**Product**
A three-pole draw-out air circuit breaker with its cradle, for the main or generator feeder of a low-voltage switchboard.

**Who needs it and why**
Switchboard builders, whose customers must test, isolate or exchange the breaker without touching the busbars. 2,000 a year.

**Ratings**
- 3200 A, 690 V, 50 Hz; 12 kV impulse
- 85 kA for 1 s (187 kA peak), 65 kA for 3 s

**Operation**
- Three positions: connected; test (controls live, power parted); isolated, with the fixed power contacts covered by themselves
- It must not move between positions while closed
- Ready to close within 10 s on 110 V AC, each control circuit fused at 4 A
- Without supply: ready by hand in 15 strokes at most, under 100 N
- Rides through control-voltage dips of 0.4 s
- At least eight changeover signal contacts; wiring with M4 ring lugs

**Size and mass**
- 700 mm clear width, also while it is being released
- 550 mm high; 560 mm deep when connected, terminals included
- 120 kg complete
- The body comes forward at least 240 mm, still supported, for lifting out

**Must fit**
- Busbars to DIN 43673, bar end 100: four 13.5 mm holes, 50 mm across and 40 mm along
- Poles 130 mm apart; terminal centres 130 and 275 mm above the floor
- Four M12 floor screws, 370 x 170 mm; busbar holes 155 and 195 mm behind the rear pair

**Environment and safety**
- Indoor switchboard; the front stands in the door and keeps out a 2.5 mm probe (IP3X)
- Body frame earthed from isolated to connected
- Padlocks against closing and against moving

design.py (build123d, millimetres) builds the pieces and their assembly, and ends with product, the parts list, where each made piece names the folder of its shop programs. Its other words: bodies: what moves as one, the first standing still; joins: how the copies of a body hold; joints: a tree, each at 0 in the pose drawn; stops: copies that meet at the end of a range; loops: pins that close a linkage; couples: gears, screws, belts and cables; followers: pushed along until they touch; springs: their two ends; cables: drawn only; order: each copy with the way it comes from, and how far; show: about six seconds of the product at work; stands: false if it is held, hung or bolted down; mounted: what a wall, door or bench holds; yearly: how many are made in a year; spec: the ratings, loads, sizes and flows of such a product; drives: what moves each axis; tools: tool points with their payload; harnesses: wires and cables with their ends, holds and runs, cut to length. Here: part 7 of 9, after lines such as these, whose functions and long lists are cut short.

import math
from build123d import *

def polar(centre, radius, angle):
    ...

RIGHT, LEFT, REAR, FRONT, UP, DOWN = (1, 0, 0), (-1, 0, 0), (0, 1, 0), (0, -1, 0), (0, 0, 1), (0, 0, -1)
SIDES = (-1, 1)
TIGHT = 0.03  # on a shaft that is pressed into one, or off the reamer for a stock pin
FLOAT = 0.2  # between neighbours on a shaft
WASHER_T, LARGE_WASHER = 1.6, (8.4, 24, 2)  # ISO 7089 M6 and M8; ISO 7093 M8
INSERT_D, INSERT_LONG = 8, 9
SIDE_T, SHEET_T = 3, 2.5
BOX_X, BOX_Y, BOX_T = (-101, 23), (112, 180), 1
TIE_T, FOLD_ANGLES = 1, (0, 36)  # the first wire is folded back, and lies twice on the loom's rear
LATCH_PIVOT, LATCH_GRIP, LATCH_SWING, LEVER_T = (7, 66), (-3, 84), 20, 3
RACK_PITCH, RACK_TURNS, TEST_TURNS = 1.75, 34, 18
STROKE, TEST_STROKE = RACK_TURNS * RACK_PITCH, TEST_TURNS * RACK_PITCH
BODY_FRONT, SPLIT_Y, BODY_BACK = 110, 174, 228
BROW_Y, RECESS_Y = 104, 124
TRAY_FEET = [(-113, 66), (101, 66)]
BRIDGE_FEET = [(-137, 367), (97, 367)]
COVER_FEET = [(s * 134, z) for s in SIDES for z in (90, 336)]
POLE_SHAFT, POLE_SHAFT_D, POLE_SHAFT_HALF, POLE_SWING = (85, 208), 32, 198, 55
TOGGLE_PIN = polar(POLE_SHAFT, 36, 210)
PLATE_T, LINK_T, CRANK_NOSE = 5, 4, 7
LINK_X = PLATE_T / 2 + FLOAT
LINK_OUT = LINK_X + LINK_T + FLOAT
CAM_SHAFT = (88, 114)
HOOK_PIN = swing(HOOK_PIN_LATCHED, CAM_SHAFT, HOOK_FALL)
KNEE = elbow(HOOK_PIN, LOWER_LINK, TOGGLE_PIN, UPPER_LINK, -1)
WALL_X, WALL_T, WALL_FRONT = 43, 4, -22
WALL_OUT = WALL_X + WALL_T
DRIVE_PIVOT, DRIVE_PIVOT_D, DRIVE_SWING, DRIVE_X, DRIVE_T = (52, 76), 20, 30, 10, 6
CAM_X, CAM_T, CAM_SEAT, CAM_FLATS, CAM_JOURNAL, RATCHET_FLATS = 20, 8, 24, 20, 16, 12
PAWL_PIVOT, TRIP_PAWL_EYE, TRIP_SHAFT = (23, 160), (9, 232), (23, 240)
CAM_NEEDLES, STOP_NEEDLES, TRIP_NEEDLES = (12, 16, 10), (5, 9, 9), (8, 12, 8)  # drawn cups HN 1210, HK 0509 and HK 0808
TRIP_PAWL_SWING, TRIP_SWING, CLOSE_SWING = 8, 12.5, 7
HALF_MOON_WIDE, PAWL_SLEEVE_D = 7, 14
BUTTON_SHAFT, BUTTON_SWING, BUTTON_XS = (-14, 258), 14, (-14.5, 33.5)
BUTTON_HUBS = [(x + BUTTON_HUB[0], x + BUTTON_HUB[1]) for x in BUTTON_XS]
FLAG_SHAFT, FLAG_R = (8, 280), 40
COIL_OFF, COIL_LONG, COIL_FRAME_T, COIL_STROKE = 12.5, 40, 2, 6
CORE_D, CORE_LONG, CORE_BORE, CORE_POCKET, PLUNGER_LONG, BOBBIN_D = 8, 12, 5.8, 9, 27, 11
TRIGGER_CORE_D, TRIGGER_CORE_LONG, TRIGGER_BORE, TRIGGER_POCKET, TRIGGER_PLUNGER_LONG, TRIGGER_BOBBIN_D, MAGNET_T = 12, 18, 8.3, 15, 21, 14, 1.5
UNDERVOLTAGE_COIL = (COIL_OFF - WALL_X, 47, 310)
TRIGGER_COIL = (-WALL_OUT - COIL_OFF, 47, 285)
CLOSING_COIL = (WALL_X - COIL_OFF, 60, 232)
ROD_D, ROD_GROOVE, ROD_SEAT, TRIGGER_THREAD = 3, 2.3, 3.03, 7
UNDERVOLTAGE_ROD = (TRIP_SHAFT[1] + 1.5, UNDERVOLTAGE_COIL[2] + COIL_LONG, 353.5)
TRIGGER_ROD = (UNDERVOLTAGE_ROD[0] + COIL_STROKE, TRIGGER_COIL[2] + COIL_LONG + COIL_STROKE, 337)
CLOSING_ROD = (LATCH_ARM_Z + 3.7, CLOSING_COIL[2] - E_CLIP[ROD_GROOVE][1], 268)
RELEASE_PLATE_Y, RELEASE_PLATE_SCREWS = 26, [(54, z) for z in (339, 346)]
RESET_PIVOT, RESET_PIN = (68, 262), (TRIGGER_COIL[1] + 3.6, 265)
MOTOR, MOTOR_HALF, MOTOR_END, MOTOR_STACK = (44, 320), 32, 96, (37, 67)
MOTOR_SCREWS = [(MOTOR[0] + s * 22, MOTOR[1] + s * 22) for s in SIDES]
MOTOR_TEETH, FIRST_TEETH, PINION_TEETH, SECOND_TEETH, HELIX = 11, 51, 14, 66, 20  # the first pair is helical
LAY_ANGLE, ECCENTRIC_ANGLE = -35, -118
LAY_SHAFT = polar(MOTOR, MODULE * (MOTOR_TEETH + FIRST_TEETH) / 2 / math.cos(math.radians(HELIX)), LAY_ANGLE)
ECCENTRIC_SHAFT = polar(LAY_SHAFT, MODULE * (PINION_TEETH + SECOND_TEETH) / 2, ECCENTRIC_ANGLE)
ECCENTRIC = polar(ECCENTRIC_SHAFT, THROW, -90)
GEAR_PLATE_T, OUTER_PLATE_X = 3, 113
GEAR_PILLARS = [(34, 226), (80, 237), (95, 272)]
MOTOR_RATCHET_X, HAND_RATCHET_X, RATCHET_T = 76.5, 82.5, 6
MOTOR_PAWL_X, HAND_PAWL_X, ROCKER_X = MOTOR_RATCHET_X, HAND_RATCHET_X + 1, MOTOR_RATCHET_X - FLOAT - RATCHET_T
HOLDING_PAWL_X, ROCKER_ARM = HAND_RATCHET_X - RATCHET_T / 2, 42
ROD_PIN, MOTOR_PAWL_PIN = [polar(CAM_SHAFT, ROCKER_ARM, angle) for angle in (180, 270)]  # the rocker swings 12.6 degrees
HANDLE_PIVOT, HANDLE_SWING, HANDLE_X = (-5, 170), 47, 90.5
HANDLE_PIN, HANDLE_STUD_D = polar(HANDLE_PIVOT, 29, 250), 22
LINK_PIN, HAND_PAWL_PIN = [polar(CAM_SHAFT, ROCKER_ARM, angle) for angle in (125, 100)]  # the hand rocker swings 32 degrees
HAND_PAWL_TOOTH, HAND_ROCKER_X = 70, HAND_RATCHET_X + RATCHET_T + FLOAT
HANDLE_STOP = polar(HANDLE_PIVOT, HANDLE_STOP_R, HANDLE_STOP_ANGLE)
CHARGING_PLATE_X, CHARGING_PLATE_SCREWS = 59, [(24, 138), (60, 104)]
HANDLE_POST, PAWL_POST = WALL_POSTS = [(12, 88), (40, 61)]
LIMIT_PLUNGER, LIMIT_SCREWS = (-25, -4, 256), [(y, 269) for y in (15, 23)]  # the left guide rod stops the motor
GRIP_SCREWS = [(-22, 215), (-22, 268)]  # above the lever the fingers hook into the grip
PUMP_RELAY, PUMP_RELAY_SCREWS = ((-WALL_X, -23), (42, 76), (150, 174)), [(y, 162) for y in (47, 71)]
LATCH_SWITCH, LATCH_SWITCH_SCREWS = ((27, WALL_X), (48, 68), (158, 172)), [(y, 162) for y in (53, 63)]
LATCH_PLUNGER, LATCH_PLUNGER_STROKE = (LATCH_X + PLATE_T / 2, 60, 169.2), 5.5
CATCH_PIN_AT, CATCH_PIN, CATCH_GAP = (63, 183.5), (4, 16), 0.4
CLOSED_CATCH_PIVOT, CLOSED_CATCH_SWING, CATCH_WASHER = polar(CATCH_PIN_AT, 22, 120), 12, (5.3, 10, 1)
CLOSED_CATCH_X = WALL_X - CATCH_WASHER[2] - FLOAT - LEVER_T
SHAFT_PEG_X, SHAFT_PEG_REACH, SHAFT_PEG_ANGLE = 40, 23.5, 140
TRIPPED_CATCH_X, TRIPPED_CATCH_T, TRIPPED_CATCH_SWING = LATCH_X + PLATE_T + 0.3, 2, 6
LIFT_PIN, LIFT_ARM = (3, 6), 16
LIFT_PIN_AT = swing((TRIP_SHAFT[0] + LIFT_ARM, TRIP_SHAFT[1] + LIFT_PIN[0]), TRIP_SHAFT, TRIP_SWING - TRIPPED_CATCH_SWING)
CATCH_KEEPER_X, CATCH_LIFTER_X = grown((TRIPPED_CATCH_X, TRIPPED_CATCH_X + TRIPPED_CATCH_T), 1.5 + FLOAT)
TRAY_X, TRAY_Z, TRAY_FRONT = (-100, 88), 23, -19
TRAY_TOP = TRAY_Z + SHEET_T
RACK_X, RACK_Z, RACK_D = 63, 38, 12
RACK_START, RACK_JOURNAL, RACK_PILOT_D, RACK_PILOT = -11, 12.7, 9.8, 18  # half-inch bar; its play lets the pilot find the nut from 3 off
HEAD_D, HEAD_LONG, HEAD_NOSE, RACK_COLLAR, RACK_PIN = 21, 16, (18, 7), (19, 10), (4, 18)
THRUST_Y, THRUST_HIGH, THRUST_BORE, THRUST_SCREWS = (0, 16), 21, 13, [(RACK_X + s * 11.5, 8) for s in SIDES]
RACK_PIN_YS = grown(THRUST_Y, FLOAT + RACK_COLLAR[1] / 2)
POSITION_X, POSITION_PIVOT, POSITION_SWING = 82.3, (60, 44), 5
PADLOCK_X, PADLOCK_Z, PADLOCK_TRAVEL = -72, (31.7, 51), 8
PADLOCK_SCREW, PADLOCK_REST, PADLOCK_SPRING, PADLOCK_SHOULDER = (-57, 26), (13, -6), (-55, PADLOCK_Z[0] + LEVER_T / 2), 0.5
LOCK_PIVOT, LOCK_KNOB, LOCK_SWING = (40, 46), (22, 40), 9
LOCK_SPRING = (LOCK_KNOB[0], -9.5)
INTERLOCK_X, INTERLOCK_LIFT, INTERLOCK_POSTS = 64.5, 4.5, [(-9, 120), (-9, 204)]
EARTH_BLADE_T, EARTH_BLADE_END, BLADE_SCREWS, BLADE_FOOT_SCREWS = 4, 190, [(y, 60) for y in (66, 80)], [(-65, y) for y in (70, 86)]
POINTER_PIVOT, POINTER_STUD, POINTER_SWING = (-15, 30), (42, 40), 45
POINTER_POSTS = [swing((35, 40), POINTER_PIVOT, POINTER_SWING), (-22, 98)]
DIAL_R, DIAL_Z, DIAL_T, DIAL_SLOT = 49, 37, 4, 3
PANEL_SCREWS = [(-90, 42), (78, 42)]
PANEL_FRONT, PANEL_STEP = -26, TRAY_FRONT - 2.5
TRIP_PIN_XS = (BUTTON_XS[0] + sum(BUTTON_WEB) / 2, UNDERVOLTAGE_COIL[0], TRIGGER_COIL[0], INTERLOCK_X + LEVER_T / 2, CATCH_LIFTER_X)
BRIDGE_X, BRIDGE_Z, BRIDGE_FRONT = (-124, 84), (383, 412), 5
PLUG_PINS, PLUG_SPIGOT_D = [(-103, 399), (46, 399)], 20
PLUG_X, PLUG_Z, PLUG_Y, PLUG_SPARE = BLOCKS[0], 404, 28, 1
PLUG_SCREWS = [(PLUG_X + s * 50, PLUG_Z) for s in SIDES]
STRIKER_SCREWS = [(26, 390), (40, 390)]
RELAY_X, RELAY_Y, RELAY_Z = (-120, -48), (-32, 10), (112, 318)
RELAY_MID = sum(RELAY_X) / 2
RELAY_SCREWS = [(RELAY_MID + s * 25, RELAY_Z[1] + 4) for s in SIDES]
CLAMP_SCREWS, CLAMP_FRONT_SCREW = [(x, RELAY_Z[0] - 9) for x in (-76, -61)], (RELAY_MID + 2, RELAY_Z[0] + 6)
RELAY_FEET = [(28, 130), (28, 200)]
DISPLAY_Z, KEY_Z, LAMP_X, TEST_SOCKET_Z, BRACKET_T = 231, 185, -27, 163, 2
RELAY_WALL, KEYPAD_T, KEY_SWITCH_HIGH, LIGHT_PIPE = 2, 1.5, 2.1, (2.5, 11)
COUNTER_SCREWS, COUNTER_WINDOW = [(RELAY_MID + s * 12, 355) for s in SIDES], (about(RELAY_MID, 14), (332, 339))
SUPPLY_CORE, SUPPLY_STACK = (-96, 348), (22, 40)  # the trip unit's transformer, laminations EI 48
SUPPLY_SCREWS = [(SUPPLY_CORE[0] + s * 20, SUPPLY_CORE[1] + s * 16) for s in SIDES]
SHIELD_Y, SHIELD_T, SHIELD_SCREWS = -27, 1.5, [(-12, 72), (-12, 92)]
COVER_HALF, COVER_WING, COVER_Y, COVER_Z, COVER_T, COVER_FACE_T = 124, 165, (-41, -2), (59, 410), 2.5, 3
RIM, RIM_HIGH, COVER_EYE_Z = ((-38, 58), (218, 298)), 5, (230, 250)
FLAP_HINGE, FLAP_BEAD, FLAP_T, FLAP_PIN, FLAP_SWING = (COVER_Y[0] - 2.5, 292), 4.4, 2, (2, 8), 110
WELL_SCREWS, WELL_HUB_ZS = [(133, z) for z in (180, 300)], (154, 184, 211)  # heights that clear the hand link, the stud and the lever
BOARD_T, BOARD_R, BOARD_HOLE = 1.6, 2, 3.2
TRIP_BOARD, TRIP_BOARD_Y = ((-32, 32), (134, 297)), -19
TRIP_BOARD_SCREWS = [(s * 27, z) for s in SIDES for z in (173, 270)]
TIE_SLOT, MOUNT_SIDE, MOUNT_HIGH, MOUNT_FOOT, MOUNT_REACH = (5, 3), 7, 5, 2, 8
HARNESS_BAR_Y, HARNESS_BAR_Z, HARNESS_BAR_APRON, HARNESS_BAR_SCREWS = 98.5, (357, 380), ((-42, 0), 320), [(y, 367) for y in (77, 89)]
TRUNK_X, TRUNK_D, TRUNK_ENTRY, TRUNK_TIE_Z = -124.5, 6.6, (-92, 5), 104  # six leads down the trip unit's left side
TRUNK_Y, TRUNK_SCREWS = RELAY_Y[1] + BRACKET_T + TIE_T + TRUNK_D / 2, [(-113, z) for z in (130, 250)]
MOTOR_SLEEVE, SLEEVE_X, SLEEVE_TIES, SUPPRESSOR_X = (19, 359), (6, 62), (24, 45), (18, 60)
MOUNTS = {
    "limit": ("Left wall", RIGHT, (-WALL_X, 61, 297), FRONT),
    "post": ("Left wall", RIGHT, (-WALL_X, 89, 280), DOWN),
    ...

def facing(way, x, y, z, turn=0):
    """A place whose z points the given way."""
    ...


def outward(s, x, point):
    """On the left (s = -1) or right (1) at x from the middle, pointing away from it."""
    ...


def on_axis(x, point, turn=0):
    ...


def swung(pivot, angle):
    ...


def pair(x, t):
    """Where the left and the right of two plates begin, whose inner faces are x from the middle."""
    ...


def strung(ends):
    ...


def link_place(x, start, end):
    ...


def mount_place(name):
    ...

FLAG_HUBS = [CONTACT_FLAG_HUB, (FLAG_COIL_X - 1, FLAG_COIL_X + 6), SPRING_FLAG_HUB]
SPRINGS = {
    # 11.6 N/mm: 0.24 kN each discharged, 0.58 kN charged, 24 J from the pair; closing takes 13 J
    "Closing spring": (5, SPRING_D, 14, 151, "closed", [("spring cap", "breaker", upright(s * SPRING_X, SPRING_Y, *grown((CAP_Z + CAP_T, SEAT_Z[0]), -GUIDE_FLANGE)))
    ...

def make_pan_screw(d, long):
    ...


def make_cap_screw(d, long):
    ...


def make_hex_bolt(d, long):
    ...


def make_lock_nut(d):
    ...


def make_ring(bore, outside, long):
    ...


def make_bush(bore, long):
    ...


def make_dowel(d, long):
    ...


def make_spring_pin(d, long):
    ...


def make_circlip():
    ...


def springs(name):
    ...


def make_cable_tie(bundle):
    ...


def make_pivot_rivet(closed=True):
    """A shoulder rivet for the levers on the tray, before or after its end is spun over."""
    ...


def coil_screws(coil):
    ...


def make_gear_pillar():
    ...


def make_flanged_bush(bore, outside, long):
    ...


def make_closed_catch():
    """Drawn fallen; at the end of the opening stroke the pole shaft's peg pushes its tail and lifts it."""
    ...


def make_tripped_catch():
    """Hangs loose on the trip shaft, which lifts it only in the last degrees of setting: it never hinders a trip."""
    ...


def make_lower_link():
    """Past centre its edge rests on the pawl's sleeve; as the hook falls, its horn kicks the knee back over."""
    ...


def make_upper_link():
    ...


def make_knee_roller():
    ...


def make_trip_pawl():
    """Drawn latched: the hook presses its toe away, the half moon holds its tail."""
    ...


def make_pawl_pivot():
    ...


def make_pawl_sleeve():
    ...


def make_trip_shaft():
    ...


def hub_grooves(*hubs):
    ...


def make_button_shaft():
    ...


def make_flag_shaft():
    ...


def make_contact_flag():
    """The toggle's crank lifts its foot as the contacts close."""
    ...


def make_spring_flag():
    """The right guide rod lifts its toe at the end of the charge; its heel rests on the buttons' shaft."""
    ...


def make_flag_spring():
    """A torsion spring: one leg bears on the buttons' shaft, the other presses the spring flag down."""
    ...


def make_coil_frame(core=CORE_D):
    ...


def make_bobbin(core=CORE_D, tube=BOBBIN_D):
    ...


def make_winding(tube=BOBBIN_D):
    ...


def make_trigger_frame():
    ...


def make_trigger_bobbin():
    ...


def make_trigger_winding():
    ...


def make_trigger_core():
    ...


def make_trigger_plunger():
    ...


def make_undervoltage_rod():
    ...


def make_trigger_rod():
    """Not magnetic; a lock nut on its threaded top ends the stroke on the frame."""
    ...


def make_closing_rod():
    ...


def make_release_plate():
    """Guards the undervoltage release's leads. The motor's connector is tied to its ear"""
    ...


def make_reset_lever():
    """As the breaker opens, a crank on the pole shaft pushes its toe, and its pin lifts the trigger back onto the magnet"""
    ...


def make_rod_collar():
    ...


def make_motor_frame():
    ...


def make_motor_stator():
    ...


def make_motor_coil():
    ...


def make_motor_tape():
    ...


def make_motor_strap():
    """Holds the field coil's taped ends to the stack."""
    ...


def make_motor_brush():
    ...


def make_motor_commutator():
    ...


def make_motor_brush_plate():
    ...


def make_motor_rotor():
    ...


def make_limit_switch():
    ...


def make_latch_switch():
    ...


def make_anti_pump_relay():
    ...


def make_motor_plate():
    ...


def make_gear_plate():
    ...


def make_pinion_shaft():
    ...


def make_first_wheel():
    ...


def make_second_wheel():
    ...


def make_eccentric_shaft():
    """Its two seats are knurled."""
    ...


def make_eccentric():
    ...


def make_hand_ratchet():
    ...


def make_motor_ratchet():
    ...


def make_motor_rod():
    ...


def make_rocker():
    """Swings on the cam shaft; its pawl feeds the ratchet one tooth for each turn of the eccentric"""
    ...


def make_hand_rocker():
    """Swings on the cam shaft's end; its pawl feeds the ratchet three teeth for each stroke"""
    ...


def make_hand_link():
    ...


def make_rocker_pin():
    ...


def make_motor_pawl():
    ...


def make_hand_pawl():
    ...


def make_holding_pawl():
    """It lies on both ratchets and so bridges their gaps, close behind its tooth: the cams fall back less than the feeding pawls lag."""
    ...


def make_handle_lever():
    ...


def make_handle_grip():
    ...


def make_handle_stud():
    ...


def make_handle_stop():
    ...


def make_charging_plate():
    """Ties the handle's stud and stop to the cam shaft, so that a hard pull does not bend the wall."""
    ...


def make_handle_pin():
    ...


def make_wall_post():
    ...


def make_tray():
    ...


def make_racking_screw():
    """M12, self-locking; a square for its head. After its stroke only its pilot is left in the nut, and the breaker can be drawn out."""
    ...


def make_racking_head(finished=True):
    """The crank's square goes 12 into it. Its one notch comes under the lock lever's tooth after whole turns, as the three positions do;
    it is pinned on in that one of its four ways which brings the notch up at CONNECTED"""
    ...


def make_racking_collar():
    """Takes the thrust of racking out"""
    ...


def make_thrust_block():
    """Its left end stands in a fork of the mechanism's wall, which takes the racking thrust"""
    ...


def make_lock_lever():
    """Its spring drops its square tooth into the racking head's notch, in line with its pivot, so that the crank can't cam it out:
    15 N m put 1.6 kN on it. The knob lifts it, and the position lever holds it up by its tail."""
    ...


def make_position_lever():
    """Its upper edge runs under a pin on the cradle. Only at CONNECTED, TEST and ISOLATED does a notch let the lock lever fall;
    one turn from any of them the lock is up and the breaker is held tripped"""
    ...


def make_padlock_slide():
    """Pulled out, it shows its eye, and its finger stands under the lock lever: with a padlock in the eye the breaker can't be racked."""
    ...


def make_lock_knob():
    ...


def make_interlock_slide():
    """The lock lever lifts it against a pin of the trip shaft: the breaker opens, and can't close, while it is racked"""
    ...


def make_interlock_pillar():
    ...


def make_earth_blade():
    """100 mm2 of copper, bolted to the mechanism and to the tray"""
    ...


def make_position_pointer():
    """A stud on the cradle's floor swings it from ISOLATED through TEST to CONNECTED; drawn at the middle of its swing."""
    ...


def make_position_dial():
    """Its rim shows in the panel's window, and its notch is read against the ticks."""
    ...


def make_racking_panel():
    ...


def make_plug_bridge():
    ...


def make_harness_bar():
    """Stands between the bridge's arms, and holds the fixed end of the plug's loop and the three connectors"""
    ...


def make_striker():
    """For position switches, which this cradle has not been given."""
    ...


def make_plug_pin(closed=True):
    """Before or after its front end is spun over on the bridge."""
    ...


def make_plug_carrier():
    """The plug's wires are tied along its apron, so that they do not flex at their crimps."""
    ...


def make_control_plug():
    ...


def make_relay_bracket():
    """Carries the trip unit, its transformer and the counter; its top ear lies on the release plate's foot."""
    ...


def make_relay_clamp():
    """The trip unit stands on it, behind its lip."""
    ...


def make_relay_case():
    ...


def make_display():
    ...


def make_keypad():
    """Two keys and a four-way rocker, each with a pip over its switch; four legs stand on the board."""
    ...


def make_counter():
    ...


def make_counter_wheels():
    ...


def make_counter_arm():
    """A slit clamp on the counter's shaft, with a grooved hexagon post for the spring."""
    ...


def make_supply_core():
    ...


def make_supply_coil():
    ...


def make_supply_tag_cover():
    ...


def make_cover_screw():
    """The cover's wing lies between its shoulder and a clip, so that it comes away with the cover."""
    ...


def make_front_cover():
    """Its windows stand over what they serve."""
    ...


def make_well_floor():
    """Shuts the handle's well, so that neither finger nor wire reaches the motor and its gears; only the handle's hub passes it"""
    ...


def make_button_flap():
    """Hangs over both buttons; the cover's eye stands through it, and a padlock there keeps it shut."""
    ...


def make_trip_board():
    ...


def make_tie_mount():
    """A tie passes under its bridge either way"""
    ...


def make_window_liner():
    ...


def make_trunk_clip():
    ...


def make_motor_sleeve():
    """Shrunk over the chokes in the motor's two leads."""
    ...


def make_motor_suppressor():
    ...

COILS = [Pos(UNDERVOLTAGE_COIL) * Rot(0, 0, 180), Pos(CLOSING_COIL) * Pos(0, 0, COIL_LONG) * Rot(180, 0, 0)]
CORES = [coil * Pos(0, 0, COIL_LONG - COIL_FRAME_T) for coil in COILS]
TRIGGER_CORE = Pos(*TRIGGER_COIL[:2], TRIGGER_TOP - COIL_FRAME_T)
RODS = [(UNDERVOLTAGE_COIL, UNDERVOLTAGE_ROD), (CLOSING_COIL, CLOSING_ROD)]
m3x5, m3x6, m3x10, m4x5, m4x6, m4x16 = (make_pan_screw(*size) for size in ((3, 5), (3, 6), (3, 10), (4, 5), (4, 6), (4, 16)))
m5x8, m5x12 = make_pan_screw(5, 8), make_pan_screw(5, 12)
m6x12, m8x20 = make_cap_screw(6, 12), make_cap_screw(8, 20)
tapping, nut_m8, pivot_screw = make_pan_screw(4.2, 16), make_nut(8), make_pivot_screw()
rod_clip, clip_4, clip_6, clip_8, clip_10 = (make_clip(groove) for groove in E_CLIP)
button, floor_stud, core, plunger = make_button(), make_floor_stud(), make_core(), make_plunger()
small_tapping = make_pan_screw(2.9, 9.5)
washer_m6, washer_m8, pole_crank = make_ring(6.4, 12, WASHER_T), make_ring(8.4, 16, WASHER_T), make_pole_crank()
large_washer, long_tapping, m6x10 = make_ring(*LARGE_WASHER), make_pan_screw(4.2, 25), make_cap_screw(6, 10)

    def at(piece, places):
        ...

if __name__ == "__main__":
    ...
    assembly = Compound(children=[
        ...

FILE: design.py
        *at(make_lower_link(), [link_place(x, HOOK_PIN, KNEE) for x in pair(LINK_X, LINK_T)]),  # Lower link
        link_place(-PLATE_T / 2, KNEE, TOGGLE_PIN) * make_upper_link(),  # Upper link-1
        *at(make_knee_roller(), [outward(s, LINK_OUT, KNEE) for s in SIDES]),  # Knee roller
        Pos(-PLATE_T / 2, 0) * swung(PAWL_PIVOT, -TRIP_PAWL_SWING) * make_trip_pawl(),  # Trip pawl-1
        on_axis(0, PAWL_PIVOT) * make_pawl_pivot(),  # Pawl pivot-1
        on_axis(LINK_X, PAWL_PIVOT) * make_pawl_sleeve(),  # Pawl sleeve-1
        on_axis(WALL_X - 9, PAWL_PIVOT) * make_ring(8.1, PAWL_SLEEVE_D, 9),  # Latch spacer-1
        *springs("Trip pawl spring"),  # Trip pawl spring
        on_axis(0, TRIP_SHAFT) * make_trip_shaft(),  # Trip shaft-1
        *at(make_spring_pin(3, 32), [facing(REAR, x, TRIP_SHAFT[0] - back, TRIP_SHAFT[1]) for x, back in zip(TRIP_PIN_XS, (23, 5, 5, 19, 9))]),  # Trip pin
        *springs("Trip shaft spring"),  # Trip shaft spring
        *at(make_ring(TRIP_NEEDLES[0] + TIGHT, *TRIP_NEEDLES[1:]), [outward(s, WALL_X, TRIP_SHAFT) for s in SIDES]),  # Trip shaft bearing
        facing(LEFT, CLOSED_CATCH_X + LEVER_T + FLOAT, *CATCH_PIN_AT) * make_dowel(*CATCH_PIN),  # Latch pin-3
        Pos(CLOSED_CATCH_X, 0) * swung(CLOSED_CATCH_PIVOT, CLOSED_CATCH_SWING) * make_closed_catch(),  # Closed catch-1
        facing(LEFT, WALL_X, *CLOSED_CATCH_PIVOT) * make_ring(*CATCH_WASHER),  # Catch washer-1
        strung([(SHAFT_PEG_X, *polar(POLE_SHAFT, r, SHAFT_PEG_ANGLE)) for r in (SHAFT_PEG_REACH, 0)]) * make_dowel(*CATCH_PIN),  # Shaft peg-1
        Pos(TRIPPED_CATCH_X, 0) * make_tripped_catch(),  # Tripped catch-1
        on_axis(TRIPPED_CATCH_X, LIFT_PIN_AT) * make_dowel(*LIFT_PIN),  # Lift pin-1
        facing(REAR, CATCH_KEEPER_X, TRIP_SHAFT[0] - 8, TRIP_SHAFT[1]) * make_spring_pin(3, 16),  # Catch keeper-1
        # Buttons and flags
        on_axis(0, BUTTON_SHAFT) * make_button_shaft(),  # Button shaft-1
        on_axis(0, FLAG_SHAFT) * make_flag_shaft(),  # Flag shaft-1
        Pos(BUTTON_XS[0], 0) * button,  # Off button-1
        Pos(BUTTON_XS[1], 0) * button,  # On button-1
        *springs("Button spring"),  # Button spring
        Location() * make_contact_flag(),  # Contact flag-1
        Location() * make_spring_flag(),  # Spring flag-1
        Location() * make_flag_spring(),  # Flag spring-1
        *[on_axis(x + 0.1, BUTTON_SHAFT, -90) * clip_4 for x in hub_grooves(*BUTTON_HUBS)],  # Hub clip
        *[on_axis(x + 0.1, FLAG_SHAFT, -90) * clip_4 for x in hub_grooves(*FLAG_HUBS)],  # Hub clip
        # Release magnets: undervoltage release, trigger, closing coil
        *at(make_coil_frame(), COILS),  # Coil frame
        *at(make_bobbin(), COILS),  # Bobbin
        COILS[0] * make_winding(),  # Undervoltage winding-1
        COILS[1] * make_winding(),  # Winding-1
        *[place * Rot(180, 0, 0) * core for place in CORES],  # Core
        *[place * Pos(0, 0, -CORE_LONG - COIL_STROKE - PLUNGER_LONG) * plunger for place in CORES],  # Plunger
        Pos(TRIGGER_COIL) * make_trigger_frame(),  # Trigger frame-1
        Pos(TRIGGER_COIL) * make_trigger_bobbin(),  # Trigger bobbin-1
        Pos(TRIGGER_COIL) * make_trigger_winding(),  # Trigger winding-1
        TRIGGER_CORE * Rot(180, 0, 0) * make_trigger_core(),  # Trigger core-1
        TRIGGER_CORE * make_ring(ROD_D + FLOAT, TRIGGER_CORE_D, MAGNET_T),  # Trigger magnet-1
        TRIGGER_CORE * Pos(0, 0, -TRIGGER_CORE_LONG - TRIGGER_PLUNGER_LONG) * make_trigger_plunger(),  # Trigger plunger-1
        Pos(*TRIGGER_COIL[:2], TRIGGER_ROD[1]) * make_lock_nut(3),  # Trigger nut-1
        Pos(*UNDERVOLTAGE_COIL[:2], UNDERVOLTAGE_ROD[0]) * make_undervoltage_rod(),  # Undervoltage rod-1
        facing(DOWN, *TRIGGER_COIL[:2], TRIGGER_ROD[2]) * make_trigger_rod(),  # Trigger rod-1
        Pos(*CLOSING_COIL[:2], CLOSING_ROD[0]) * make_closing_rod(),  # Closing rod-1
        *[Pos(*coil[:2], rod[1]) * rod_clip for coil, rod in RODS],  # Rod clip
        *[outward(-1, WALL_OUT, point) * m3x6 for point in coil_screws(UNDERVOLTAGE_COIL)],  # Coil screw
        *[on_axis(-WALL_X, point) * m3x6 for point in coil_screws(TRIGGER_COIL)],  # Coil screw
        *[on_axis(WALL_OUT, point) * m3x6 for point in coil_screws(CLOSING_COIL)],  # Coil screw
        *springs("Plunger spring"),  # Plunger spring
        *springs("Closing coil spring"),  # Closing coil spring
        *springs("Trigger spring"),  # Trigger spring
        Pos(*TRIGGER_COIL[:2], RESET_PIN[1] + 1.5 + FLOAT) * make_rod_collar(),  # Rod collar-1
        Pos(-WALL_OUT - FLOAT - LEVER_T, 0) * make_reset_lever(),  # Reset lever-1
        outward(-1, WALL_OUT + FLOAT, RESET_PIN) * make_dowel(3, 20),  # Reset pin-1
        Location() * make_release_plate(),  # Release plate-1
        *[outward(-1, WALL_OUT + BOX_T + BRACKET_T, point) * m3x6 for point in RELEASE_PLATE_SCREWS],  # Coil screw
        # Charging gear
        Location() * make_motor_frame(),  # Motor frame-1
        Location() * make_motor_stator(),  # Motor stator-1
        *at(make_motor_coil(), [facing(way, x, *MOTOR) for way, x in zip((LEFT, RIGHT), MOTOR_STACK)]),  # Motor coil
        *at(make_motor_tape(), [facing(way, x, *MOTOR) for way, x in zip((LEFT, RIGHT), MOTOR_STACK)]),  # Motor tape
        Location() * make_motor_strap(),  # Motor strap-1
        *at(make_motor_brush(), [on_axis(11 + BOARD_T, MOTOR, turn) for turn in (0, 180)]),  # Motor brush
        on_axis(0, MOTOR) * make_motor_commutator(),  # Motor commutator-1
        on_axis(11, MOTOR) * make_motor_brush_plate(),  # Motor brush plate-1
        on_axis(0, MOTOR, LAY_ANGLE) * make_motor_rotor(),  # Motor rotor-1
        *at(make_hex_bolt(5, 10), [on_axis(MOTOR_END + GEAR_PLATE_T, point) for point in MOTOR_SCREWS]),  # Motor screw
        Pos(0, *MOTOR_SLEEVE) * make_motor_sleeve(),  # Motor sleeve-1
        Location() * make_motor_suppressor(),  # Motor suppressor-1
        *at(make_cable_tie(11), [on_axis(x, MOTOR_SLEEVE, 40) for x in SLEEVE_TIES]),  # Sleeve tie
        Pos(MOTOR_END, 0) * make_motor_plate(),  # Motor plate-1
        Pos(OUTER_PLATE_X, 0) * make_gear_plate(),  # Gear plate-1
        *at(make_gear_pillar(), [on_axis(WALL_OUT, point) for point in GEAR_PILLARS]),  # Gear pillar
        *[facing(LEFT, WALL_X, *point) * m5x12 for point in GEAR_PILLARS],  # Pillar screw
        *at(make_ring(5.3, 10, 14), [on_axis(MOTOR_END + GEAR_PLATE_T, point) for point in GEAR_PILLARS]),  # Gear spacer
        *at(make_pan_screw(5, 30), [on_axis(OUTER_PLATE_X + GEAR_PLATE_T, point) for point in GEAR_PILLARS]),  # Gear plate screw
        on_axis(0, LAY_SHAFT, ECCENTRIC_ANGLE) * make_pinion_shaft(),  # Pinion shaft-1
        on_axis(0, LAY_SHAFT, LAY_ANGLE + 180 + 180 / FIRST_TEETH) * make_first_wheel(),  # First wheel-1
        on_axis(0, ECCENTRIC_SHAFT, ECCENTRIC_ANGLE + 180 + 180 / SECOND_TEETH) * make_second_wheel(),  # Second wheel-1
        on_axis(0, ECCENTRIC_SHAFT) * make_eccentric_shaft(),  # Eccentric shaft-1
        facing(LEFT, WALL_OUT, *ECCENTRIC_SHAFT) * make_flanged_bush(10, 12, WALL_T),  # Eccentric bush-1
        on_axis(OUTER_PLATE_X, ECCENTRIC_SHAFT) * make_bush(8, GEAR_PLATE_T),  # Wheel bush-1
        *at(make_bush(6, GEAR_PLATE_T), [on_axis(x, LAY_SHAFT) for x in (MOTOR_END, OUTER_PLATE_X)]),  # Pinion bush
        on_axis(MOTOR_PAWL_X, ECCENTRIC) * make_eccentric(),  # Eccentric-1
        on_axis(MOTOR_PAWL_X + PLATE_T + FLOAT, ECCENTRIC) * make_circlip(),  # Eccentric circlip-1
        Pos(MOTOR_PAWL_X, 0) * make_motor_rod(),  # Motor rod-1
        Pos(ROCKER_X, 0) * make_rocker(),  # Rocker-1
        on_axis(ROCKER_X, CAM_SHAFT) * make_bush(CAM_JOURNAL, RATCHET_T),  # Rocker bush-1
        *at(make_rocker_pin(), [on_axis(ROCKER_X + RATCHET_T, point) for point in (ROD_PIN, MOTOR_PAWL_PIN)]),  # Rocker pin
        *at(make_rocker_pin(), [facing(LEFT, HAND_ROCKER_X, *point) for point in (LINK_PIN, HAND_PAWL_PIN)]),  # Rocker pin
        facing(LEFT, ROCKER_X - FLOAT, *CAM_SHAFT) * make_ring(16.2, 20, 7),  # Rocker spacer-1
        Pos(CHARGING_PLATE_X, 0) * make_charging_plate(),  # Charging plate-1
        on_axis(CHARGING_PLATE_X, CAM_SHAFT) * make_bush(CAM_JOURNAL, WALL_T),  # Charging plate bush-1
        *at(make_ring(5.3, 10, CHARGING_PLATE_X - WALL_OUT), [on_axis(WALL_OUT, point) for point in CHARGING_PLATE_SCREWS]),  # Charging plate spacer
        *at(make_pan_screw(5, 20), [on_axis(CHARGING_PLATE_X + WALL_T, point) for point in CHARGING_PLATE_SCREWS]),  # Charging plate screw
        Pos(MOTOR_PAWL_X, 0) * make_motor_pawl(),  # Motor pawl-1
        Location() * make_limit_switch(),  # Limit switch-1
        Pos(LIMIT_PLUNGER) * make_dowel(4, 10),  # Limit plunger-1
        *at(make_pan_screw(3, 8), [outward(-1, WALL_OUT, point) for point in LIMIT_SCREWS]),  # Limit screw
        Location() * make_latch_switch(),  # Latch switch-1
        Pos(LATCH_PLUNGER) * make_dowel(4, 10),  # Latch plunger-1
        *at(make_pan_screw(3, 8), [outward(1, WALL_OUT, point) for point in LATCH_SWITCH_SCREWS]),  # Limit screw
        Location() * make_anti_pump_relay(),  # Anti-pump relay-1
        *at(make_pan_screw(3, 8), [outward(-1, WALL_OUT, point) for point in PUMP_RELAY_SCREWS]),  # Limit screw
        *springs("Motor pawl spring"),  # Motor pawl spring
        on_axis(MOTOR_RATCHET_X, CAM_SHAFT) * make_motor_ratchet(),  # Motor ratchet-1
        on_axis(HAND_RATCHET_X, CAM_SHAFT) * make_hand_ratchet(),  # Hand ratchet-1
        Pos(HAND_ROCKER_X, 0) * make_hand_rocker(),  # Hand rocker-1
        on_axis(HAND_ROCKER_X + RATCHET_T + FLOAT, CAM_SHAFT) * make_ring(6.4, 18, WASHER_T),  # Ratchet washer-1
        on_axis(HAND_ROCKER_X + RATCHET_T + FLOAT + WASHER_T, CAM_SHAFT) * m6x12,  # Ratchet screw-1
        Pos(HAND_PAWL_X, 0) * make_hand_pawl(),  # Hand pawl-1
        *springs("Hand pawl spring"),  # Hand pawl spring
        Pos(HAND_PAWL_X, 0) * make_hand_link(),  # Hand link-1
        on_axis(HAND_PAWL_X - FLOAT, HANDLE_PIN) * make_handle_pin(),  # Handle pin-1

        on_axis(HANDLE_X - WASHER_T, HANDLE_PIN) * washer_m8,  # Link washer-3
        Pos(HOLDING_PAWL_X, 0) * make_holding_pawl(),  # Holding pawl-1
        on_axis(HOLDING_PAWL_X + RATCHET_T + FLOAT, DRIVE_PIVOT) * clip_8,  # Holding pawl clip-1
        *springs("Pawl spring"),  # Pawl spring
        on_axis(WALL_OUT, HANDLE_PIVOT) * make_handle_stud(),  # Handle stud-1
        on_axis(WALL_OUT, HANDLE_STOP) * make_handle_stop(),  # Handle stop-1
        *at(make_wall_post(), [on_axis(WALL_OUT, point) for point in WALL_POSTS]),  # Wall post
        Pos(HANDLE_X, 0) * make_handle_lever(),  # Handle lever-1
        Pos(HANDLE_X + PLATE_T, 0) * make_handle_grip(),  # Handle grip-1
        *[facing(LEFT, HANDLE_X, *point) * tapping for point in GRIP_SCREWS],  # Grip screw
        on_axis(HANDLE_X + PLATE_T + FLOAT, HANDLE_PIVOT, 90) * clip_10,  # Handle clip-1
        *springs("Handle spring"),  # Handle spring
        # Racking gear
        Location() * make_tray(),  # Tray-1
        *at(m6x10, [facing(FRONT, x, BODY_FRONT - SHEET_T, z) for x, z in TRAY_FEET]),  # Face screw
        Location() * make_thrust_block(),  # Thrust block-1
        *at(make_cap_screw(5, 30), [Pos(*point, TRAY_TOP + THRUST_HIGH) for point in THRUST_SCREWS]),  # Thrust screw
        *at(make_lock_nut(5), [facing(DOWN, *point, TRAY_Z) for point in THRUST_SCREWS]),  # Thrust nut
        facing(REAR, RACK_X, RACK_START, RACK_Z) * make_racking_screw(),  # Racking screw-1
        facing(FRONT, RACK_X, THRUST_Y[0] - FLOAT, RACK_Z) * make_racking_head(),  # Racking head-1
        facing(REAR, RACK_X, THRUST_Y[1] + FLOAT, RACK_Z) * make_racking_collar(),  # Racking collar-1
        *at(make_spring_pin(*RACK_PIN), [on_axis(RACK_X - RACK_PIN[1] / 2, (y, RACK_Z)) for y in RACK_PIN_YS]),  # Racking pin
        Pos(0, TRAY_FRONT + SHEET_T + FLOAT) * make_lock_lever(),  # Lock lever-1
        facing(REAR, LOCK_PIVOT[0], TRAY_FRONT + SHEET_T, LOCK_PIVOT[1]) * make_pivot_rivet(),  # Pivot rivet-1
        facing(FRONT, LOCK_KNOB[0], TRAY_FRONT + SHEET_T + FLOAT, LOCK_KNOB[1]) * make_lock_knob(),  # Lock knob-1
        *springs("Lock spring"),  # Lock spring
        Pos(*LOCK_SPRING, TRAY_Z) * make_dowel(4, 10),  # Tray pin-1
        Location() * make_padlock_slide(),  # Padlock slide-1
        Pos(*PADLOCK_SCREW, TRAY_TOP) * make_ring(5.3, 10, PADLOCK_Z[0] - FLOAT - TRAY_TOP),  # Padlock spacer-1
        facing(DOWN, *PADLOCK_REST, PADLOCK_Z[0] - FLOAT) * make_dowel(4, 10),  # Tray pin-2
        *springs("Padlock spring"),  # Padlock spring
        Pos(*POINTER_PIVOT, TRAY_TOP + FLOAT) * Rot(0, 0, -POINTER_SWING / 2) * make_position_pointer(),  # Position pointer-1
        Pos(*POINTER_PIVOT, DIAL_Z) * Rot(0, 0, -POINTER_SWING / 2) * make_position_dial(),  # Position dial-1
        Pos(*POINTER_PIVOT, TRAY_TOP) * make_pivot_rivet(),  # Pivot rivet-2
        Pos(POSITION_X, 0) * make_position_lever(),  # Position lever-1
        facing(LEFT, TRAY_X[1] - SHEET_T, *POSITION_PIVOT) * make_pivot_rivet(),  # Pivot rivet-3
        Pos(INTERLOCK_X, 0) * make_interlock_slide(),  # Interlock slide-1
        *at(make_interlock_pillar(), [on_axis(WALL_OUT, point) for point in INTERLOCK_POSTS]),  # Interlock pillar
        *[on_axis(INTERLOCK_X - FLOAT, point) * pivot_screw for point in INTERLOCK_POSTS],  # Pivot screw
        outward(-1, WALL_OUT, RESET_PIVOT) * pivot_screw,  # Pivot screw-7
        Pos(*PADLOCK_SCREW, PADLOCK_Z[0] - FLOAT) * pivot_screw,  # Pivot screw-8
        facing(LEFT, WALL_X - CATCH_WASHER[2], *CLOSED_CATCH_PIVOT) * pivot_screw,  # Pivot screw-9
        *[Pos(*point, TRAY_TOP) * floor_stud for point in POINTER_POSTS],  # Floor stud
        *springs("Pointer spring"),  # Pointer spring
        Location() * make_racking_panel(),  # Racking panel-1
        *[facing(FRONT, x, y, z) * m3x10 for (x, z), y in zip(PANEL_SCREWS, (PANEL_STEP, PANEL_FRONT))],  # Panel screw
        Location() * make_earth_blade(),  # Earth blade-1
        *at(make_cap_screw(6, 10), [outward(-1, WALL_OUT + EARTH_BLADE_T, point) for point in BLADE_SCREWS]),  # Blade screw
        *at(make_cap_screw(5, 8), [Pos(*point, TRAY_TOP + EARTH_BLADE_T) for point in BLADE_FOOT_SCREWS]),  # Blade foot screw
        # Control plug
        Location() * make_plug_bridge(),  # Plug bridge-1
        *at(m6x10, [facing(FRONT, x, BROW_Y - SHEET_T, z) for x, z in BRIDGE_FEET]),  # Face screw
        Location() * make_striker(),  # Striker-1
        *at(m4x5, [on_axis(BRIDGE_X[1] + BRACKET_T, point) for point in STRIKER_SCREWS]),  # Plate screw
        Location() * make_harness_bar(),  # Harness bar-1
        *at(m4x5, [facing((s, 0, 0), x, *point) for s, x in zip(SIDES, BRIDGE_X) for point in HARNESS_BAR_SCREWS]),  # Plate screw
        *at(make_plug_pin(), [facing(REAR, x, BRIDGE_FRONT, z) for x, z in PLUG_PINS]),  # Plug pin
        *[facing(REAR, x, PLUG_Y + TEST_STROKE, z, 90) * clip_6 for x, z in PLUG_PINS],  # Plug clip
        *springs("Plug spring"),  # Plug spring
        Location() * make_plug_carrier(),  # Plug carrier-1
        Location() * make_control_plug(),  # Control plug-1
        *[facing(REAR, x, PLUG_Y + 4, z) * m3x6 for x, z in PLUG_SCREWS],  # Plug screw
        # Trip unit, counter and front cover
        Location() * make_relay_bracket(),  # Relay bracket-1
        *at(make_pan_screw(5, 6), [outward(-1, WALL_OUT + BRACKET_T, point) for point in RELAY_FEET]),  # Relay bracket screw
        Location() * make_relay_case(),  # Relay case-1
        *[facing(FRONT, x, RELAY_Y[1] - RELAY_WALL, z) * m3x5 for x, z in RELAY_SCREWS],  # Relay screw
        Location() * make_relay_clamp(),  # Relay clamp-1
        *[facing(FRONT, x, RELAY_Y[1] - SHIELD_T, z) * m3x5 for x, z in CLAMP_SCREWS],  # Relay screw
        facing(FRONT, CLAMP_FRONT_SCREW[0], RELAY_Y[0] - SHIELD_T, CLAMP_FRONT_SCREW[1]) * small_tapping,  # Relay clamp screw-1
        facing(FRONT, RELAY_MID, TRIP_BOARD_Y + BOARD_T, 0) * make_trip_board(),  # Trip board-1
        *[facing(REAR, RELAY_MID + x, TRIP_BOARD_Y + BOARD_T, z) * small_tapping for x, z in TRIP_BOARD_SCREWS],  # Board screw
        facing(FRONT, 0, RELAY_Y[1] + BRACKET_T, 0) * make_window_liner(),  # Window liner-1
        *at(make_tie_mount(), map(mount_place, MOUNTS)),  # Tie mount
        Pos(RELAY_MID, RELAY_Y[0] - 1, DISPLAY_Z) * make_display(),  # Display-1
        Pos(RELAY_MID, RELAY_Y[0] + RELAY_WALL, KEY_Z) * make_keypad(),  # Keypad-1
        facing(REAR, RELAY_MID + LAMP_X, RELAY_Y[0], KEY_Z) * make_dowel(*LIGHT_PIPE),  # Light pipe-1
        Location() * make_supply_core(),  # Supply transformer core-1
        Location() * make_supply_coil(),  # Supply transformer coil-1
        Location() * make_supply_tag_cover(),  # Supply transformer tags-1
        *at(make_ring(3.2, 6, 10), [facing(FRONT, x, SUPPLY_STACK[0], z) for x, z in SUPPLY_SCREWS]),  # Transformer spacer
        *at(make_pan_screw(3, 35), [facing(FRONT, x, RELAY_Y[1], z) for x, z in SUPPLY_SCREWS]),  # Transformer screw
        *at(make_lock_nut(3), [facing(REAR, x, SUPPLY_STACK[1], z, 30) for x, z in SUPPLY_SCREWS]),  # Transformer nut
        *at(make_trunk_clip(), [Pos(TRUNK_X, TRUNK_Y, z) for _, z in TRUNK_SCREWS]),  # Trunk clip
        *[facing(REAR, x, RELAY_Y[1] + BRACKET_T + TIE_T, z) * m3x5 for x, z in TRUNK_SCREWS],  # Relay screw
        Location() * make_counter(),  # Counter-1
        Location() * make_counter_wheels(),  # Counter wheels-1
        Location() * make_counter_arm(),  # Counter arm-1
        *[facing(FRONT, x, RELAY_Y[1] - 2, z) * m3x5 for x, z in COUNTER_SCREWS],  # Relay screw
        *[mount_place(name) * Pos(MOUNT_REACH, 0, MOUNT_FOOT) * m3x5 for name in MOUNTS if MOUNTS[name][0] != "Rear housing"],  # Relay screw
        *[mount_place(name) * Pos(MOUNT_REACH, 0, MOUNT_FOOT) * small_tapping for name in MOUNTS if MOUNTS[name][0] == "Rear housing"],  # Board screw
        *springs("Counter spring"),  # Counter spring
        Location() * make_front_cover(),  # Front cover-1
        Location() * make_button_flap(),  # Button flap-1
        *at(make_dowel(*FLAP_PIN), [facing(way, x, *FLAP_HINGE) for way, x in zip((RIGHT, LEFT), RIM[0])]),  # Flap pin
        *at(make_cover_screw(), [facing(FRONT, x, BROW_Y, z) for x, z in COVER_FEET]),  # Cover screw
        *[facing(FRONT, x, COVER_Y[1] - COVER_T - FLOAT, z, -90) * clip_8 for x, z in COVER_FEET],  # Cover clip
        Location() * make_well_floor(),  # Well floor-1
        *at(make_pan_screw(4.2, 13), [facing(FRONT, x, COVER_Y[1] - COVER_T, z) for x, z in WELL_SCREWS]),  # Well screw
    ])


# The product


def copies(name, count, first=1):
    return [f"{name}-{k}" for k in range(first, first + count)]


def batch(name, count, k):
    """The k-th run of so many copies, counted from 1."""
    return copies(name, count, count * (k - 1) + 1)


def put(way, travel, *names):
    return {"put": list(names), "from": way, "travel": travel}


def stack(way, travel, *names):
    return [put(way, travel, name) for name in names]


def steer(name, *moves):
    return {"put": [name], "path": list(moves)}


def both_sides(name, count, travel, inward=False):
    return [put((-s if inward else s, 0, 0), travel, *batch(name, count, k)) for k, s in enumerate(SIDES, 1)]


def group(name, first, *steps):
    return {"group": name, "steps": [{"put": [first]}, *steps]}


def members(steps):
    return [name for step in steps for name in (members(step["steps"]) if "group" in step else step["put"]) if name[0] != "@"]


def hinge(name, on, point, span=None, x=0, **more):
    return {"name": name, "type": "hinge", "on": on, "moves": name, "at": [x, *point], "axis": RIGHT, **({"range": span} if span else {}), **more}


def joint(name, kind, on, point, axis, span, **more):
    return {"name": name, "type": kind, "on": on, "moves": name, "at": point, "axis": axis, "range": span, **more}


def stop(name, value, *two):
    return {"joint": name, "at": value, "between": two}


def follows(name, toward, *touching):
    return {"joint": name, "between": touching, "toward": toward}


ZINC, BLACK_STEEL, SILVER = "zinc steel", "blackened steel", "silver"
GREY, IVORY, BLACK, RED = "#b9bab4 plastic", "#ddd8c4 plastic", "#26262b plastic", "#b5321e plastic"
MADE = {
    ("steel DC01", ZINC): ["Pan", "Left side plate", "Right side plate", "Top plate", "Terminal beam", "Harness bar", "Hood support", "Rod guide",
                           "Tray", "Plug bridge", "Striker", "Plug carrier", "Relay bracket", "Coil frame", "Splitter", "Chute frame", "Position pointer",
                           "Release plate", "Rejection plate", "Rejection key", "Front runner", "Relay clamp", "Padlock slide", "Trigger frame"],
    ("steel DC01", "#9a8f8a paint"): ["Delay box"],
    ("steel DC01", "#35333b paint"): ["Spring shield"],
    ("structural steel S355", ZINC): ["Rail", "Rail latch", "Shutter lever", "Left wall", "Right wall", "Pole shaft", "Pole crank", "Centre crank", "End lever",
                                      "Bearing plate", "Bearing back", "Spring seat", "Motor plate", "Gear plate", "Handle lever", "Lock lever", "Interlock slide",
                                      "Cross bar", "Clevis", "Wheel stud", "Shutter stud", "Handle stud", "Floor stud", "Wall post", "Interlock pillar",
                                      "Reset lever", "Handle stop", "Charging plate", "Wheel keeper", "Wheel stop", "Position lever",
                                      "Shaft saddle", "Left cheek", "Right cheek", "Cheek bar", "Damper post", "Closed catch", "Tripped catch"],
    ("free-cutting steel 11SMnPb30", ZINC): ["Rail stud", "Rail spacer", "Pivot screw", "Wheel", "Wall pillar", "Gear pillar", "Drive sleeve",
                                             "Cam sleeve", "Hook spacer", "Pawl sleeve", "Button shaft", "Flag shaft", "Core", "Plunger", "Cover screw", "Rod collar", "Stay",
                                             "Trigger core", "Trigger plunger", "Racking collar"],
    ("free-cutting steel 11SMnPb30", BLACK_STEEL): ["Lock knob"],
    ("steel C45", BLACK_STEEL): ["Racking head"],
    ("case-hardening steel 16MnCr5", "steel"): ["Trip shaft"],
    ("cold-heading steel C10C", ZINC): ["Leaf pin", "Cluster pin"],
    ("alloy steel 42CrMo4", "steel"): ["Link pin", "Crank pin", "Long pin", "Drive pivot", "Cap roller pin", "Cam roller pin", "Cam shaft", "Pawl pivot",
                                       "Eccentric shaft", "Handle pin", "Racking screw", "Pinion shaft", "First wheel", "Second wheel", "Cap roller",
                                       "Cam roller", "Knee roller", "Drive lever", "Cam", "Closing latch", "Hook", "Lower link", "Upper link", "Trip pawl",
                                       "Hand ratchet", "Motor ratchet", "Motor pawl", "Hand pawl", "Holding pawl", "Motor rod", "Rocker", "Rocker pin",
                                       "Hand rocker", "Hand link", "Spring cap", "Stop pin", "Stop roller", "Carrier pin"],
    ("beryllium copper", SILVER): ["Earth spring"],
    ("bronze CuSn12", "bronze"): ["Racking nut", "Thrust block", "Eccentric"],
    ("mild steel S235", ZINC): ["Switch rod", "Pivot rivet", "Plug pin"],
    ("copper ETP", SILVER): ["Terminal", "Conductor", "Contact finger", "Arcing finger", "Cluster finger", "Earth blade"],
    ("copper CuCr1Zr", "copper"): ["Arc runner"],
    ("silver contact AgNi", SILVER): ["Fixed contact", "Moving contact"],
    ("tungsten-copper contact", "copper"): ["Arcing contact"],
    ("brass C260", "nickel"): ["Control terminal"],
    ("stainless steel 304", "stainless steel"): ["Cluster plate", "Undervoltage rod", "Trigger rod", "Closing rod", "Guide rod"],
    ("stainless spring steel 301", "stainless steel"): ["Cluster leaf"],
    ("spring steel", "steel"): [*SPRINGS, "Flag spring"],
    ("copper winding", "copper"): ["Winding", "Trigger winding", "Undervoltage winding", "Measuring winding", "Supply winding"],
    ("electrical steel M400-50A", "steel"): ["Sensor core"],
    ("PA6-GF30 V0", BLACK): ["Sensor case"],
    ("cast epoxy", BLACK): ["Sensor potting"],
    ("SMC", BLACK): ["Front housing", "Rear housing", "Terminal base", "Contact carrier", "Chute cap"],
    ("BMC", BLACK): ["Window edging"],
    ("GPO-3 laminate", RED): ["Top barrier", "Rear barrier", "Floor barrier", "Arc barrier", "Shutter", "Chute wall", "Chute baffle"],
    ("G10 laminate", "#a9b070 plastic"): ["Pole link", "Sensor former"],
    ("PC V0", GREY): ["Hood", "Left hood end", "Right hood end"],
    ("PC-ABS V0", "#c4c4bc plastic"): ["Front cover", "Well floor", "Racking panel", "Handle grip"],
    ("PC-ABS V0", IVORY): ["Relay case"],
    ("PA6-GF30 V0", "#d5d6d2 plastic"): ["Terminal block"],
    ("PC V0", "#d0242a plastic"): ["Off button"],
    ("PC V0", "#119468 plastic"): ["On button", "Contact flag"],
    ("PC V0", "#e4e0d8 plastic"): ["Spring flag"],
    ("PC", "clear"): ["Clear cover", "Button flap"],
    ("acetal (POM)", IVORY): ["Cover rest"],
    ("ABS", IVORY): ["Position dial"],
    ("PA6 cast", IVORY): ["Shutter guide", "Bobbin", "Trigger bobbin", "Spring guide", "Spring spigot"],
    ("aluminium 6061-T6", "#c8201e paint"): ["Thumb nut"],
    ("silicone", IVORY): ["Keypad"],
    ("FR4", "green plastic"): ["Trip board", "Delay board"],
}
FOLDERS = {"Off button": "button", "On button": "button"}
STANDARD = {
    "ISO7045 M3x5": ["Relay screw"],
    "ISO7045 M3x6": ["Coil screw", "Plug screw"],
    "ISO7045 M3x8": ["Limit screw"],
    "ISO7045 M3x10": ["Panel screw"],
    "ISO7045 M3x35": ["Transformer screw"],
    "ISO7045 M4x5": ["Shield screw"],
    "ISO7045 M4x5 with thread lock": ["Plate screw"],
    "ISO7045 M4x5 with locking teeth under the head": ["Earth lug screw"],
    "ISO7045 M4x6": ["Control screw", "Floor screw", "Rejection key screw"],
    "ISO7045 M4x8": ["Socket screw"],
    "ISO7045 M4x10": ["Cross bar screw"],
    "ISO7045 M4x16": ["Barrier screw", "Switch screw"],
    "ISO7045 M5x6": ["Relay bracket screw"],
    "ISO7045 M5x8": ["Seam screw", "Clear cover screw"],
    "ISO7045 M5x12": ["Pan screw", "Pillar screw"],
    "ISO7045 M5x20": ["Charging plate screw"],
    "ISO7045 M5x30": ["Gear plate screw"],
    "ISO4762 M5x8": ["Blade foot screw"],
    "ISO4762 M5x30": ["Thrust screw"],
    "ISO4762 M6x10": ["Face screw", "Blade screw"],
    "ISO4762 M6x12": ["Racking nut screw", "Cheek screw", "Wall screw", "Ratchet screw"],
    "ISO4762 M6x20": ["Conductor screw"],
    "ISO4762 M6x30": ["Clevis screw"],
    "ISO4762 M6x130": ["Housing bolt"],
    "ISO4762 M6x140": ["Bearing screw"],
    "ISO4762 M8x20": ["Terminal bolt", "Base bolt"],
    "ISO4762 M8x130": ["Saddle bolt"],
    "ISO7380 M6x10": ["Wheel stop screw"],
    "ISO7380 M6x12": ["End lever screw"],
    "ISO7380 M6x14": ["Keeper screw", "Earth spring screw"],
    "ISO4017 M5x10": ["Motor screw"],
    "ISO4017 M6x14": ["Earth bolt", "Cluster screw"],
    "ISO10511 M3": ["Transformer nut", "Trigger nut"],
    "ISO7040 M5": ["Pivot nut", "Thrust nut", "Pan nut"],
    "ISO7040 M6": ["Housing nut", "Earth spring nut"],
    "ISO7040 M8": ["Rail nut"],
    "ISO4032 M8": ["Base nut"],
    "ISO7089 M5": ["Catch washer"],
    "ISO7089 M6": ["Housing washer", "Conductor washer", "Earth washer"],
    "ISO7089 M8": ["Link washer", "Base washer"],
    "TAPPING 2.9x9.5": ["Relay clamp screw", "Board screw"],
    "TAPPING 4.2x13": ["Cover rest screw", "Sensor screw", "Well screw"],
    "TAPPING 4.2x16": ["Hood screw", "Delay box screw", "Block screw", "Shutter screw", "Grip screw"],
    "TAPPING 4.2x25": ["Chute screw"],
    "DIN6799 2.3": ["Rod clip"],
    "DIN6799 4": ["Hub clip"],
    "DIN6799 6": ["Link clip", "Plug clip"],
    "DIN6799 8": ["Wheel clip", "Holding pawl clip", "Cover clip"],
    "DIN6799 10": ["Roller clip", "Handle clip"],
    "ISO2338 2x8": ["Flap pin"],
    "ISO2338 3x6": ["Lift pin"],
    "ISO2338 3x20": ["Reset pin"],
    "ISO2338 4x10": ["Tray pin"],
    "ISO2338 4x16": ["Latch pin", "Shaft peg"],
    "ISO2338 5x16": ["Position pin"],
    "ISO2338 6x12": ["End dowel"],
    "ISO2338 8x16": ["Switch pin"],
    "ISO2338 8x24": ["Clevis pin"],
}
COARSE = {3: 0.5, 4: 0.7, 5: 0.8, 6: 1, 8: 1.25, RACK_D: RACK_PITCH}


def thread(male, d, start, end, pitch=None):
    return {"male": male, "d": d, "pitch": pitch or COARSE[d], "from": start, "to": end}


def unit(name, material, finish, grams, *threads):
    return {"bought": name, "material": material, "finish": finish, "grams": grams, **({"threads": threads} if threads else {})}


MOTOR_NAME = "open-frame universal motor 110 V 120 W, 6000 rpm under load, with suppressor and helical 11-tooth pinion"
SWITCH_NAME = "auxiliary switch, ten changeover contacts 250 V 3 A, tabs 2.8, sprung plunger with 21 of overtravel and a cross-drilled rod socket"
LIMIT_NAME = "two-pole limit switch 250 V 10 A, normally closed, tabs 2.8, sprung plunger"
LATCH_SWITCH_NAME = "limit switch 250 V 5 A, normally closed, tabs 2.8, sprung plunger 1 N with 5 of overtravel"
DAMPER_NAME = "hydraulic shock absorber M12 x 1, stroke 10, 9 J a stroke, with steel button, end stop and return spring 6 N"
COUNTER_NAME = "five-digit stroke counter with sprung arm"
SUPPLY_NAME = "control transformer EI 48, 110 V / 15 V 6 VA, with thermal fuse"
INSERT = unit("knurled brass press-in insert M6 x 9 for thermosets", "brass", "brass", 2, thread(False, 6, (0, 0, 0), (0, 0, INSERT_LONG)))
UNITS = {
    "Face insert": INSERT,
    "Side insert": INSERT,
    "Motor frame": unit(MOTOR_NAME, "aluminium", "aluminium", 190, *[thread(False, 5, (MOTOR_END, *p), (MOTOR_END - 10, *p)) for p in MOTOR_SCREWS]),
    "Motor stator": unit(MOTOR_NAME, "steel", "#77747a paint", 560),
    "Motor coil": unit(MOTOR_NAME, "copper", "copper", 90),
    "Motor tape": unit(MOTOR_NAME, "PET", IVORY, 1),
    "Motor strap": unit(MOTOR_NAME, "steel", ZINC, 2),
    "Motor brush": unit(MOTOR_NAME, "brass", "brass", 5),
    "Motor commutator": unit(MOTOR_NAME, "copper", "copper", 18),
    "Motor brush plate": unit(MOTOR_NAME, "FR4", "#c9c36a plastic", 25),
    "Motor suppressor": unit(MOTOR_NAME, "FR4", "green plastic", 5),
    "Motor sleeve": unit(MOTOR_NAME, "PVC", BLACK, 12),
    "Motor rotor": unit(MOTOR_NAME, "steel", "steel", 380),
    "Auxiliary switch": unit(SWITCH_NAME, "PBT", BLACK, 220),
    "Switch plunger": unit(SWITCH_NAME, "PBT", IVORY, 5),
    "Supply transformer core": unit(SUPPLY_NAME, "steel", "#8a6428 paint", 170),
    "Supply transformer coil": unit(SUPPLY_NAME, "copper", "#b8962c plastic", 70),
    "Supply transformer tags": unit(SUPPLY_NAME, "PBT", "#c8201e plastic", 5),
    "Light pipe": unit("press-in light pipe 2.5 x 11", "PC", "clear", 0.1),
    "Transformer spacer": unit("steel spacer 3.2 x 6 x 10", "steel", ZINC, 1.6),
    "Trunk clip": unit("nylon P-clip 6.4", "PA6", IVORY, 0.5),
    "Counter": unit(COUNTER_NAME, "ABS", "#a5a3a4 plastic", 64),
    "Counter wheels": unit(COUNTER_NAME, "ABS", BLACK, 1),
    "Counter arm": unit(COUNTER_NAME, "steel", ZINC, 14),
